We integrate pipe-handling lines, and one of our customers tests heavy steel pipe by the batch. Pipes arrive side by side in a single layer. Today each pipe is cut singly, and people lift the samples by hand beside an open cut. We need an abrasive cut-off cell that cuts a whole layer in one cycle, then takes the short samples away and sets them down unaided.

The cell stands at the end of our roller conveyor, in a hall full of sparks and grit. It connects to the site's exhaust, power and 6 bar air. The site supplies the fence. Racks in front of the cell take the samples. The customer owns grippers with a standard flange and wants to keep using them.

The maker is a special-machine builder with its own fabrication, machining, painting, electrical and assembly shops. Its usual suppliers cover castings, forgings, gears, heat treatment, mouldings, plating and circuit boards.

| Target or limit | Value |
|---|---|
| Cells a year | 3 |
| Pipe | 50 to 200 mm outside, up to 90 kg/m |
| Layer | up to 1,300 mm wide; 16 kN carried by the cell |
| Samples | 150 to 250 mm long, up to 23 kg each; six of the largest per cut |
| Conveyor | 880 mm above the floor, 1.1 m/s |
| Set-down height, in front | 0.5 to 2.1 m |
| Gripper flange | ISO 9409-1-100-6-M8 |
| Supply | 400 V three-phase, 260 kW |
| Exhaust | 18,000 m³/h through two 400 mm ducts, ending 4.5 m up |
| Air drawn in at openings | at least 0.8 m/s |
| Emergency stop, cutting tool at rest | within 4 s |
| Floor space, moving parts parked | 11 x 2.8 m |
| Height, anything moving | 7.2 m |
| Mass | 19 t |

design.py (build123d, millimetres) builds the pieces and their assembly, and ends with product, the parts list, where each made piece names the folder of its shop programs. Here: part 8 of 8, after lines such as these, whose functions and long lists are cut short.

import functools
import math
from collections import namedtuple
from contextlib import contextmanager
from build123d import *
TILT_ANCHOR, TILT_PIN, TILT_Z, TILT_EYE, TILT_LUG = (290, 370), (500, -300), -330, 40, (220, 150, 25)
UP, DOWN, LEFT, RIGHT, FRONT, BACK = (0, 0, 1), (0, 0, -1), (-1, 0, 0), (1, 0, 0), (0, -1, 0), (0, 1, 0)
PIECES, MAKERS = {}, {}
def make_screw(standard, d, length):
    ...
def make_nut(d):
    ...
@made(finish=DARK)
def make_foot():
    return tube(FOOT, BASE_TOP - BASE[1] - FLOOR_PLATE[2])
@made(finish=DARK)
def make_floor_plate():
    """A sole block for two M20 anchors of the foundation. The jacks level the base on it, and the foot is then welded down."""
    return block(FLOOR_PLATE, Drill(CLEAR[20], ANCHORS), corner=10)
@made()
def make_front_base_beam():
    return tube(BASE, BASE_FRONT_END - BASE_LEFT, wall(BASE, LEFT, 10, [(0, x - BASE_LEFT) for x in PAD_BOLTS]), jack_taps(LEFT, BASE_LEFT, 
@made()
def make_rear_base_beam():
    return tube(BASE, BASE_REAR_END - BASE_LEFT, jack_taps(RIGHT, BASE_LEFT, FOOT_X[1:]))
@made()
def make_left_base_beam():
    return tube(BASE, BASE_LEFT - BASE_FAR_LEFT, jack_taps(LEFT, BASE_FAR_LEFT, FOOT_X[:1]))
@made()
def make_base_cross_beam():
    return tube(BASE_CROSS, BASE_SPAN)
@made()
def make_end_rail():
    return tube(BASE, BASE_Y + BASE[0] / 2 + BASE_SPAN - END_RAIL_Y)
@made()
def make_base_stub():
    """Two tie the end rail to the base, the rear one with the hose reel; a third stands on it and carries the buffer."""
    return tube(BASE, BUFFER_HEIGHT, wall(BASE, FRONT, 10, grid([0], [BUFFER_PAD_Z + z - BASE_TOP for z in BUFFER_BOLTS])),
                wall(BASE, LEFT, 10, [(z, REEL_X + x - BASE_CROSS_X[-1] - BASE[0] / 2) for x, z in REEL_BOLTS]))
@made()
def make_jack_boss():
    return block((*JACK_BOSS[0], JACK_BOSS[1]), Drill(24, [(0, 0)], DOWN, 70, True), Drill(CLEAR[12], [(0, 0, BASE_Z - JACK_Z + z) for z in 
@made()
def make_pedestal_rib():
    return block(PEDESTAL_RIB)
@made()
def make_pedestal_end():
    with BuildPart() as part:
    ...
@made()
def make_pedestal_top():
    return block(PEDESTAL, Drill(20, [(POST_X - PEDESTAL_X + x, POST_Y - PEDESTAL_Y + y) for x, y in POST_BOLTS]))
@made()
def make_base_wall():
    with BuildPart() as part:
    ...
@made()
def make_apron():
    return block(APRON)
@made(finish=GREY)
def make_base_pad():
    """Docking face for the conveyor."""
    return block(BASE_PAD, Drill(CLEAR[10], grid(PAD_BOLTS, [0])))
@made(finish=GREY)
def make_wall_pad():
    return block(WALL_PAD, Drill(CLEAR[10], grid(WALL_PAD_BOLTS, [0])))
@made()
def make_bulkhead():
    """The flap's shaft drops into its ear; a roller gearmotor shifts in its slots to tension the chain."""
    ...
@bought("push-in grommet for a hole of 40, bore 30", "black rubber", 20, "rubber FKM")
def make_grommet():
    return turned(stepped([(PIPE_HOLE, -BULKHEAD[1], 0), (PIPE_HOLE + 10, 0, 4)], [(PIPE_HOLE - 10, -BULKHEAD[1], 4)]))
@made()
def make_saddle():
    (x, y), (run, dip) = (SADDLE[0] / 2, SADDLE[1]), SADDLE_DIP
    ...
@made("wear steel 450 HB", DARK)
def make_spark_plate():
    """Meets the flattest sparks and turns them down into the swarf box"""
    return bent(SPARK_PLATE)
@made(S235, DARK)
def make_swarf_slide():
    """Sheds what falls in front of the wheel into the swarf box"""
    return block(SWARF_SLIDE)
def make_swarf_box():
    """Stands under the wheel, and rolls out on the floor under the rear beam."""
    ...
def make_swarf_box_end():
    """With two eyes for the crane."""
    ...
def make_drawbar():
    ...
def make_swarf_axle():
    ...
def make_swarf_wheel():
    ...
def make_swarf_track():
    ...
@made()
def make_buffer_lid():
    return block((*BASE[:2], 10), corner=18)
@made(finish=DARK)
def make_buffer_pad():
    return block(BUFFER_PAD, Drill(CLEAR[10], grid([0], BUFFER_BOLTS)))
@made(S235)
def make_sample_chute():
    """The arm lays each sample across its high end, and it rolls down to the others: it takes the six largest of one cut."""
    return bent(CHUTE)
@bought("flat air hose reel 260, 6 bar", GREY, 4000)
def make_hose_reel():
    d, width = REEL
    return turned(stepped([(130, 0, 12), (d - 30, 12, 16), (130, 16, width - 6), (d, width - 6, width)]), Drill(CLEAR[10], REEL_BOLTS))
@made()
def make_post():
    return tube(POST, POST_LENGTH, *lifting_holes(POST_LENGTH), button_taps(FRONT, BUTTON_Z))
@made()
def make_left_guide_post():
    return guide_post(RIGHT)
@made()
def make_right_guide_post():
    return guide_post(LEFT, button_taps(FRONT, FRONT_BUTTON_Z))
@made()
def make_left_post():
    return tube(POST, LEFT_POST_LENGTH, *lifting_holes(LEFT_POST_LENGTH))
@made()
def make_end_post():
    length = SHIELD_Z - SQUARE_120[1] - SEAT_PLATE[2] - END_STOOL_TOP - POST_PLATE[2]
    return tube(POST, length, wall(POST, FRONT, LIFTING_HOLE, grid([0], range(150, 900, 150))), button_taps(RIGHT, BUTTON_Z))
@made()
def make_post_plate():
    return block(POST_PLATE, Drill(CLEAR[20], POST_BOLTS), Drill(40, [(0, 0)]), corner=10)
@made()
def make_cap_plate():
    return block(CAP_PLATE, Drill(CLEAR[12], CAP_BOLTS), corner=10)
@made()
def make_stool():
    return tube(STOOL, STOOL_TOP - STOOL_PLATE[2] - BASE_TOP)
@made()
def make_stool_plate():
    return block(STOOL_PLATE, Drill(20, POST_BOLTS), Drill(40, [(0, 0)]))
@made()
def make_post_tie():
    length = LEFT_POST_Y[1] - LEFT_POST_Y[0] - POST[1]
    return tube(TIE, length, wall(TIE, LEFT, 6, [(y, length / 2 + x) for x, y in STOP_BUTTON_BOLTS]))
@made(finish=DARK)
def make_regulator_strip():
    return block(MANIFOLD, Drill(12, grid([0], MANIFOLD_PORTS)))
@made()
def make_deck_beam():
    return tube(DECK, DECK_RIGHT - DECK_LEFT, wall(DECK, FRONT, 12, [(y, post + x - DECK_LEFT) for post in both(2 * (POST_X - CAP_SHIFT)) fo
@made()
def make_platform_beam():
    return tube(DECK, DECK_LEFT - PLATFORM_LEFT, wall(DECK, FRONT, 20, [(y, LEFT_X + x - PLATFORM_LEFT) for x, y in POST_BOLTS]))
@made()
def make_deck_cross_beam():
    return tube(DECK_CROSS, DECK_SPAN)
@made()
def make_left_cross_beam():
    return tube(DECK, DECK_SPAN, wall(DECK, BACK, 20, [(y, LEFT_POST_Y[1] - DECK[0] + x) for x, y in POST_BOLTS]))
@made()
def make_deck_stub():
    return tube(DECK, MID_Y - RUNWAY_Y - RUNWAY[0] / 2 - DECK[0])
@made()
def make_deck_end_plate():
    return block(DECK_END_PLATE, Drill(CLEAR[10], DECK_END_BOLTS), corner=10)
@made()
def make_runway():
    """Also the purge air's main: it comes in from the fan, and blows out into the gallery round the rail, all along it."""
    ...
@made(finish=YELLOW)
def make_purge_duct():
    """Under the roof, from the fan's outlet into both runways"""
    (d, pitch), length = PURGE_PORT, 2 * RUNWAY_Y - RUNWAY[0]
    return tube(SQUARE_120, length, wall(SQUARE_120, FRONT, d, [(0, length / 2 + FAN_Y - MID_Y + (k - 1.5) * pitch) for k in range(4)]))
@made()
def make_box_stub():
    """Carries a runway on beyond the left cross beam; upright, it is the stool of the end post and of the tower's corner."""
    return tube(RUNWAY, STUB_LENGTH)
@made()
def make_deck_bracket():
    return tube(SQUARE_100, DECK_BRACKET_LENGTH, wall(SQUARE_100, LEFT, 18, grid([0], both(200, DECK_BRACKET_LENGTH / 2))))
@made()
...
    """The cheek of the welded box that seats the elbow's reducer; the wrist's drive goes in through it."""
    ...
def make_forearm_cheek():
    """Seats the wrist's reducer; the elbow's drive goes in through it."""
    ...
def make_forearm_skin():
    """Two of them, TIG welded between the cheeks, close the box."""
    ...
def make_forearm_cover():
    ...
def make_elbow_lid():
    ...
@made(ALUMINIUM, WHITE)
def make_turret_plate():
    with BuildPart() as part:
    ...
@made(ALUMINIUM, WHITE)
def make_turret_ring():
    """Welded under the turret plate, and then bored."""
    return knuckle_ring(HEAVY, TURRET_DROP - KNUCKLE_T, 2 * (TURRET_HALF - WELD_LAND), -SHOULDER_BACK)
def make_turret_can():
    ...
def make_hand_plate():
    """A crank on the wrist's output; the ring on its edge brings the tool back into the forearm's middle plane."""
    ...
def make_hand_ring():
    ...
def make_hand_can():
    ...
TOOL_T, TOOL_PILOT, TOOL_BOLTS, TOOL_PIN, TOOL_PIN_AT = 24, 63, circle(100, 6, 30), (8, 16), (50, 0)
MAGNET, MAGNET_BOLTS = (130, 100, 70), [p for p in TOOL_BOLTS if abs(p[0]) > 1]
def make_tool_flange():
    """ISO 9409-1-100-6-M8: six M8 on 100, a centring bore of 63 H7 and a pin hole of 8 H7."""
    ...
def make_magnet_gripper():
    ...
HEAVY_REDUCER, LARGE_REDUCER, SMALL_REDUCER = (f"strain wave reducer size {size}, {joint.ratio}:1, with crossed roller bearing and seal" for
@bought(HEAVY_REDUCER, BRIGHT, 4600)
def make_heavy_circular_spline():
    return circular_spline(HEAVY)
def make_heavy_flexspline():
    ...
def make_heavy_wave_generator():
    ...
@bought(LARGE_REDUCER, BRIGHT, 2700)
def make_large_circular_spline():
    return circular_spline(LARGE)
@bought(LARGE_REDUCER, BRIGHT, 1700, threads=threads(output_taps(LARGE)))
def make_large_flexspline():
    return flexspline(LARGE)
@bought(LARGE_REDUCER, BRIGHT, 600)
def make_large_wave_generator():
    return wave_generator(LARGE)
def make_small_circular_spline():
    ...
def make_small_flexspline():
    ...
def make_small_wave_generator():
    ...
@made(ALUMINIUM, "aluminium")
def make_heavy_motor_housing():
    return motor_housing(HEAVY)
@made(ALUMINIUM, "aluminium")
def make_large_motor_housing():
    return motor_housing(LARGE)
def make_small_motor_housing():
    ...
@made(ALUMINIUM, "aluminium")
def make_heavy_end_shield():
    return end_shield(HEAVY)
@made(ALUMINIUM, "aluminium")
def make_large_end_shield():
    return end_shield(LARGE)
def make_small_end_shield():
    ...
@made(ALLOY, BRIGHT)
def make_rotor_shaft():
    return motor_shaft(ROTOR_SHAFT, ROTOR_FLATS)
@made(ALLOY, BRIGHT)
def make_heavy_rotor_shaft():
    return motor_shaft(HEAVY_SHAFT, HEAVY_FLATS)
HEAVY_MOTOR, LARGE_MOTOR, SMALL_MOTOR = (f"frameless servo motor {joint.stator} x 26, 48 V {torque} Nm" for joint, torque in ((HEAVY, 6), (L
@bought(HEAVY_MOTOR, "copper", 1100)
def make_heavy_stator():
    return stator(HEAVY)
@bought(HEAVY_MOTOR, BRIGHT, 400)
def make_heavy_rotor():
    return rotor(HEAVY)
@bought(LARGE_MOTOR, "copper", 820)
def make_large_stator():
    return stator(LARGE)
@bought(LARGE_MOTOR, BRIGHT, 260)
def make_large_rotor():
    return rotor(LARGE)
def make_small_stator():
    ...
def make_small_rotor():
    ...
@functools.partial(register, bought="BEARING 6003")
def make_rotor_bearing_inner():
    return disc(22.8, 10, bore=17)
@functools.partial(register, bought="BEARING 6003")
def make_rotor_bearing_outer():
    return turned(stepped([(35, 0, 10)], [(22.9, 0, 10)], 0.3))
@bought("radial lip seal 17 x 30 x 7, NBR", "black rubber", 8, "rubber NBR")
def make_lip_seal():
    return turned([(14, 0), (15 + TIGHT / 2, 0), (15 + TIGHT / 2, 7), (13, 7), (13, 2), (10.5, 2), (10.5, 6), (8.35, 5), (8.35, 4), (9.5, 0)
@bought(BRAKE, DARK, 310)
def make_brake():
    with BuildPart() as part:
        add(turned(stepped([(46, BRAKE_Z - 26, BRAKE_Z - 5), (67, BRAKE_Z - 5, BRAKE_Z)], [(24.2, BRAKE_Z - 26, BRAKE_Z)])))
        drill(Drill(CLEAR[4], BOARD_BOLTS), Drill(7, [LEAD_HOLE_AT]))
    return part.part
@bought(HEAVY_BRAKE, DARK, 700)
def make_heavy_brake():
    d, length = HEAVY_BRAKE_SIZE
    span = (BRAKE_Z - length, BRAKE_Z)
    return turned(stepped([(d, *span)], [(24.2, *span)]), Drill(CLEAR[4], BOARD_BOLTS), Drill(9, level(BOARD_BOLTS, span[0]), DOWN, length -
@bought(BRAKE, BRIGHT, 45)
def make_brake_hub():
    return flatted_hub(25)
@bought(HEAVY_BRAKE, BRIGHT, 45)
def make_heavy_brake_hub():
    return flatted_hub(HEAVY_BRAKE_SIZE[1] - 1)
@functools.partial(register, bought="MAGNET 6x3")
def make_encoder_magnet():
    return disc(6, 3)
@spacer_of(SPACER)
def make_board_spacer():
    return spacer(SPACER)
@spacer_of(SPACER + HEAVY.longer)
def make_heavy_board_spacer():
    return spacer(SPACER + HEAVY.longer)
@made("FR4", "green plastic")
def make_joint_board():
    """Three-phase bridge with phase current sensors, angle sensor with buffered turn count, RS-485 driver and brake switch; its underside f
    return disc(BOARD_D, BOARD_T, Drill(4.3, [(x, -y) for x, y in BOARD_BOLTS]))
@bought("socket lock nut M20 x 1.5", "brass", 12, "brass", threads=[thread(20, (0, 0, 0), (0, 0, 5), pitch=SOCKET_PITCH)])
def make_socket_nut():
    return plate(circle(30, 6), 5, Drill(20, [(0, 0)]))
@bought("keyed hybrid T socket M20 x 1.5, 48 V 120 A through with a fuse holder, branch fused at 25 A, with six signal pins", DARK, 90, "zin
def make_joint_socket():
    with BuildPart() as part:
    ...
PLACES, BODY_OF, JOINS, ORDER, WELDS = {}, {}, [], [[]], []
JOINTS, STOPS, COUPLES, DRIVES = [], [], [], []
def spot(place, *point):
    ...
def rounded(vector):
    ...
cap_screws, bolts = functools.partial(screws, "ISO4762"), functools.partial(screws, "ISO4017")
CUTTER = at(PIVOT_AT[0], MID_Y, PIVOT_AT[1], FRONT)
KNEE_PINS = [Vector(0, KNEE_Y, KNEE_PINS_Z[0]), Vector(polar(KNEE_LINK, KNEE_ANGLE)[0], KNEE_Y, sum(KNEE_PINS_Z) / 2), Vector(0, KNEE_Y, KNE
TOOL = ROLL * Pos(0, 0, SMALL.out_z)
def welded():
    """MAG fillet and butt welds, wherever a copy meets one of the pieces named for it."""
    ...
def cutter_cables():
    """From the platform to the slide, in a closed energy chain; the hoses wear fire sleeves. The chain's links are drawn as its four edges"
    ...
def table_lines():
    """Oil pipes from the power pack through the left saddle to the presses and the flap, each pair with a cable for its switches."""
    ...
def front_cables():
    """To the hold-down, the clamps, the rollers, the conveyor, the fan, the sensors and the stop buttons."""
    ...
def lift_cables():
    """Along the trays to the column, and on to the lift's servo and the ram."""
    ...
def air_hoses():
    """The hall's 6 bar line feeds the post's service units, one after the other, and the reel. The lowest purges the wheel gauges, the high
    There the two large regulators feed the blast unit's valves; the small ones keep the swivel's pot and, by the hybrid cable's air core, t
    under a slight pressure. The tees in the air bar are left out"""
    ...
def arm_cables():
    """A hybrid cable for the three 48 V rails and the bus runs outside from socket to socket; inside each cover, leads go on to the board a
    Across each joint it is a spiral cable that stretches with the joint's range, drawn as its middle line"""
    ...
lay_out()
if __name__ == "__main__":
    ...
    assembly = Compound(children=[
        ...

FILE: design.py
        PLACES["Heavy flexspline"][0] * make_heavy_flexspline(),  # Heavy flexspline-1
        PLACES["Heavy wave generator"][0] * make_heavy_wave_generator(),  # Heavy wave generator-1
        PLACES["Turret can"][0] * make_turret_can(),  # Turret can-1
        *[place * make_screw("TAPPING", 3.5, 25) for place in PLACES["Tapping screw 3.5x25"]],  # Tapping screw 3.5x25
        PLACES["Upper arm"][0] * make_upper_arm(),  # Upper arm-1
        PLACES["Forearm"][0] * make_forearm(),  # Forearm-1
        *[place * make_forearm_skin() for place in PLACES["Forearm skin"]],  # Forearm skin
        PLACES["Forearm cheek"][0] * make_forearm_cheek(),  # Forearm cheek-1
        *[place * make_small_motor_housing() for place in PLACES["Small motor housing"]],  # Small motor housing
        *[place * make_small_stator() for place in PLACES["Small stator"]],  # Small stator
        *[place * make_small_rotor() for place in PLACES["Small rotor"]],  # Small rotor
        *[place * make_small_end_shield() for place in PLACES["Small end shield"]],  # Small end shield
        *[place * make_small_circular_spline() for place in PLACES["Small circular spline"]],  # Small circular spline
        *[place * make_small_flexspline() for place in PLACES["Small flexspline"]],  # Small flexspline
        *[place * make_small_wave_generator() for place in PLACES["Small wave generator"]],  # Small wave generator
        *[place * make_screw("ISO4762", 5, 35) for place in PLACES["Cap screw M5x35"]],  # Cap screw M5x35
        PLACES["Forearm cover"][0] * make_forearm_cover(),  # Forearm cover-1
        PLACES["Elbow lid"][0] * make_elbow_lid(),  # Elbow lid-1
        PLACES["Hand plate"][0] * make_hand_plate(),  # Hand plate-1
        PLACES["Hand ring"][0] * make_hand_ring(),  # Hand ring-1
        *[place * make_screw("ISO4762", 6, 30) for place in PLACES["Cap screw M6x30"]],  # Cap screw M6x30
        PLACES["Hand can"][0] * make_hand_can(),  # Hand can-1
        PLACES["Upper arm cover"][0] * make_upper_arm_cover(),  # Upper arm cover-1
        *[place * make_cable_holder() for place in PLACES["Cable holder"]],  # Cable holder
        PLACES["Tool flange"][0] * make_tool_flange(),  # Tool flange-1
        PLACES["Magnet gripper"][0] * make_magnet_gripper(),  # Magnet gripper-1
        *[place * make_tray_arm() for place in PLACES["Tray arm"]],  # Tray arm
        *[place * make_cable_tray() for place in PLACES["Cable tray"]],  # Cable tray
        *[place * make_column_tray_arm() for place in PLACES["Column tray arm"]],  # Column tray arm
        *[place * make_short_tray() for place in PLACES["Short tray"]],  # Short tray
        PLACES["Terminal box"][0] * make_terminal_box(),  # Terminal box-1
        PLACES["Io box"][0] * make_io_box(),  # Io box-1
        PLACES["Junction box"][0] * make_junction_box(),  # Junction box-1
        PLACES["Controller plinth"][0] * make_controller_plinth(),  # Controller plinth-1
        PLACES["Controller stack"][0] * make_controller_stack(),  # Controller stack-1
        *[place * make_controller_panel() for place in PLACES["Controller panel"]],  # Controller panel
        PLACES["Inverter cabinet"][0] * make_inverter_cabinet(),  # Inverter cabinet-1
        PLACES["Power pack"][0] * make_power_pack(),  # Power pack-1
        PLACES["Braking resistor"][0] * make_braking_resistor(),  # Braking resistor-1
        PLACES["Oil cooler"][0] * make_oil_cooler(),  # Oil cooler-1
        *[place * make_guard_post() for place in PLACES["Guard post"]],  # Guard post
        *[place * make_guard_board() for place in PLACES["Guard board"]],  # Guard board
        *[place * make_nut(8) for place in PLACES["Nut M8"]],  # Nut M8
        *[place * make_switch_box() for place in PLACES["Switch box"]],  # Switch box
        *[place * make_service_unit() for place in PLACES["Service unit"]],  # Service unit
        *[place * make_stop_button() for place in PLACES["Stop button"]],  # Stop button
        PLACES["Earth lug"][0] * make_earth_lug(),  # Earth lug-1

        *[place * make_swarf_track() for place in PLACES["Swarf track"]],  # Swarf track
        PLACES["Swarf box"][0] * make_swarf_box(),  # Swarf box-1
        *[place * make_swarf_box_end() for place in PLACES["Swarf box end"]],  # Swarf box end
        PLACES["Drawbar"][0] * make_drawbar(),  # Drawbar-1
        *[place * make_swarf_axle() for place in PLACES["Swarf axle"]],  # Swarf axle
        *[place * make_swarf_wheel() for place in PLACES["Swarf wheel"]],  # Swarf wheel
    ])

    product = {
        "name": "Gantry abrasive cut-off cell with sample arm",
        "yearly": 3,

        "pieces": {name: PIECES[name] for name in PLACES},
        "bodies": {body: [c for c in BODY_OF if BODY_OF[c] == body] for body in dict.fromkeys(BODY_OF.values())},
        "joins": JOINS + welded(),
        "joints": JOINTS,
        "stops": STOPS,  # where both rails have buffers, one pair is named
        "loops": [{"between": ["lower knee", "hold-down"], "at": rounded(KNEE_PINS[0]), "axis": BACK},
                  {"between": ["tilt rod", "rocker"], "at": rounded(spot(CUTTER, *TILT_PIN, TILT_Z)), "axis": BACK}],
        "couples": COUPLES,
        "drives": DRIVES,
        "tools": [{"on": "Magnet gripper-1", "at": rounded(spot(TOOL, 0, 0, TOOL_T + MAGNET[2])), "payload_kg": 23}],  # a sample of 250 of the heaviest pipe
        "carries": [{"on": ["Roller tube-1", "Roller tube-2"], "newtons": 16000}],  # six pipes of 200 outside, the largest that it takes, 3 m of each
        # Supply rails
        #   400 V three-phase, 500 A: the hall's feeder ends on the isolator and fuses in the inverter cabinet, which feeds the controllers (63 A).
        #   Earth: from that cabinet to the frame's boss; each moving body by the earth core of its cable.
        #   48 V 120 A, from the controllers through two contactors: arm drives and gripper, 16 mm2 as far as the shoulder; each socket fuses its board at 25 A.
        #     Where the cable gets thinner, the socket fuses the onward run: 50 A at the shoulder (10 mm2), 25 A at the elbow (2.5 mm2), 4 A at the roll (0.5 mm2).
        #     A chopper on the arm's side of the contactors switches 1.5 ohm, 500 W across the rail at 54 V, and takes what the motors feed back.
        #   48 V 4 A safe, switched by the safety PLC: the arm's gate drivers and brakes.  48 V 1 A buffered by a battery: the joint boards' logic.
        #   24 V 20 A, from the terminal box: safety PLC, the other brakes, guard lock, valves, sensors.
        #   Oil, 160 bar 38 l/min, from the power pack; its pump and valves hang on the lower controller.
        # Loads
        #   main motor 400 A, held to 200 kW: inverter, two 45 mm cables to the junction box, three 150 mm2 cores and a 95 mm2 earth through the energy chain
        #   its safety encoder and the guard lock: inverter and safety PLC, by the 12 mm orange cable in the same chain
        #   braking resistor 200 A for 3 s, and gear oil cooler 3 A: inverter cabinet
        #   two wheel gauges: a safe input each. They are read at every return to park; the safety PLC limits the spindle to 1528 rpm (100 m/s on a
        #     new wheel) unless both agree on a smaller wheel, and again whenever the hood door has been open. The same size limits the rocker's depth.
        #   slide servo 30 A peak, with brake and encoder: servo drive in the inverter cabinet, 14 mm hybrid cable
        #   clamp servos 4 A peak, with brakes and encoders: lower controller, hybrid cables by way of the two spring reels
        #   two roller motors 17 A peak, two drum motors 7 A peak, with brakes; conveyor 1 A, with its light barrier; purge fan 2 A; stock sensor:
        #     lower controller, along the rear of the roof
        #   lift servo 17 A peak, with brake and encoder: middle controller, orange cable in the tray, column box
        #   arm motors 22 A peak each, brakes and angle sensors: one joint board each, on the hybrid cables. The arm is mastered once, with its links
        #     plumb; from then on the buffered boards count the motors' turns through every stop and power cut.
        #   gripper 2 A to charge its pulse store, commands and part sensor on the bus: 6 mm cable from the roll socket
        #   hold-down, rocker, press and flap cylinders: valves on the power pack, 12 mm pipes and sleeved hoses; their sensors: I/O box, the slide servo's
        #     cable, and the valve block's inputs
        #   five stop buttons and the controllers' own: two channels each to the safety PLC. It brakes the wheel on the resistor within 3 s (safe stop 1),
        #     takes the torque off every drive, opens the 48 V contactors and the safe rail, drops the brakes and shuts the valves.
        #     The hood door and the plant's gates stay locked until the speed monitor sees the wheel stand.
        "cables": cutter_cables() + table_lines() + front_cables() + lift_cables() + arm_cables() + air_hoses(),
        "order": ORDER[0],
        "stands": False,
        "mounted": [c for c in BODY_OF if c.startswith("Floor plate-")],  # anchored to the foundation
        "show": [
            {"move": {"hold-down": 300, "roller": 540, "rear roller": 540, "first drum": 720, "second drum": 720, "slide": 300, "lift": 400}, "seconds": 0.8},  # feed
            {"move": {"hold-down": 0, "slide": 550, "spindle": 360, "swivel": -46, "shoulder": 15, "elbow": -15}, "seconds": 0.7},  # pads beside the layer
            {"move": {"left clamp": 320, "right clamp": 320, "spindle": 720, "lift": 900}, "seconds": 0.5},  # gather
            {"move": {"front press": 120, "rear press": 120, "rocker": 17, "spindle": 1080}, "seconds": 0.6},  # press a layer of 100 pipe; wheel down beside it
            {"move": {"slide": 2330, "spindle": 2520, "lift": 300}, "seconds": 1.3},  # cut
            {"move": {"rocker": 0, "spindle": 2880}, "seconds": 0.4},  # wheel up
            {"move": {"front press": 0, "rear press": 0, "left clamp": 0, "right clamp": 0, "flap": 90, "spindle": 3240}, "seconds": 0.5},  # release
            {"move": {"roller": 630, "conveyor": 2880, "slide": 0, "spindle": 3600, "lift": 0, "shoulder": 33, "elbow": -23, "wrist": -10}, "seconds": 1},  # the samples drop and ride to the magnet
            {"move": {"flap": 0, "lift": 200}, "seconds": 0.4},  # lift one
            {"move": {"swivel": -42, "shoulder": 16, "elbow": 30, "wrist": -46, "roll": 176}, "seconds": 0.5},
            {"move": {"lift": -250}, "seconds": 0.4},  # onto the chute
            {"move": {"lift": 150}, "seconds": 0.3},
            {"move": {"lift": 0, "swivel": 0, "shoulder": 0, "elbow": 0, "wrist": 0, "roll": 0, "roller": 1080, "rear roller": 1080, "first drum": 1440, "second drum": 1440}, "seconds": 0.7},
        ],
        # That exhaust draws 18,000 m3/h, 20 m/s in each duct, so air flows in at over 1 m/s through the chamber's ends and the pipe's windows.
        "spec": {"grams": 15_000_000, "volts": 400, "watts": 260_000},
    }
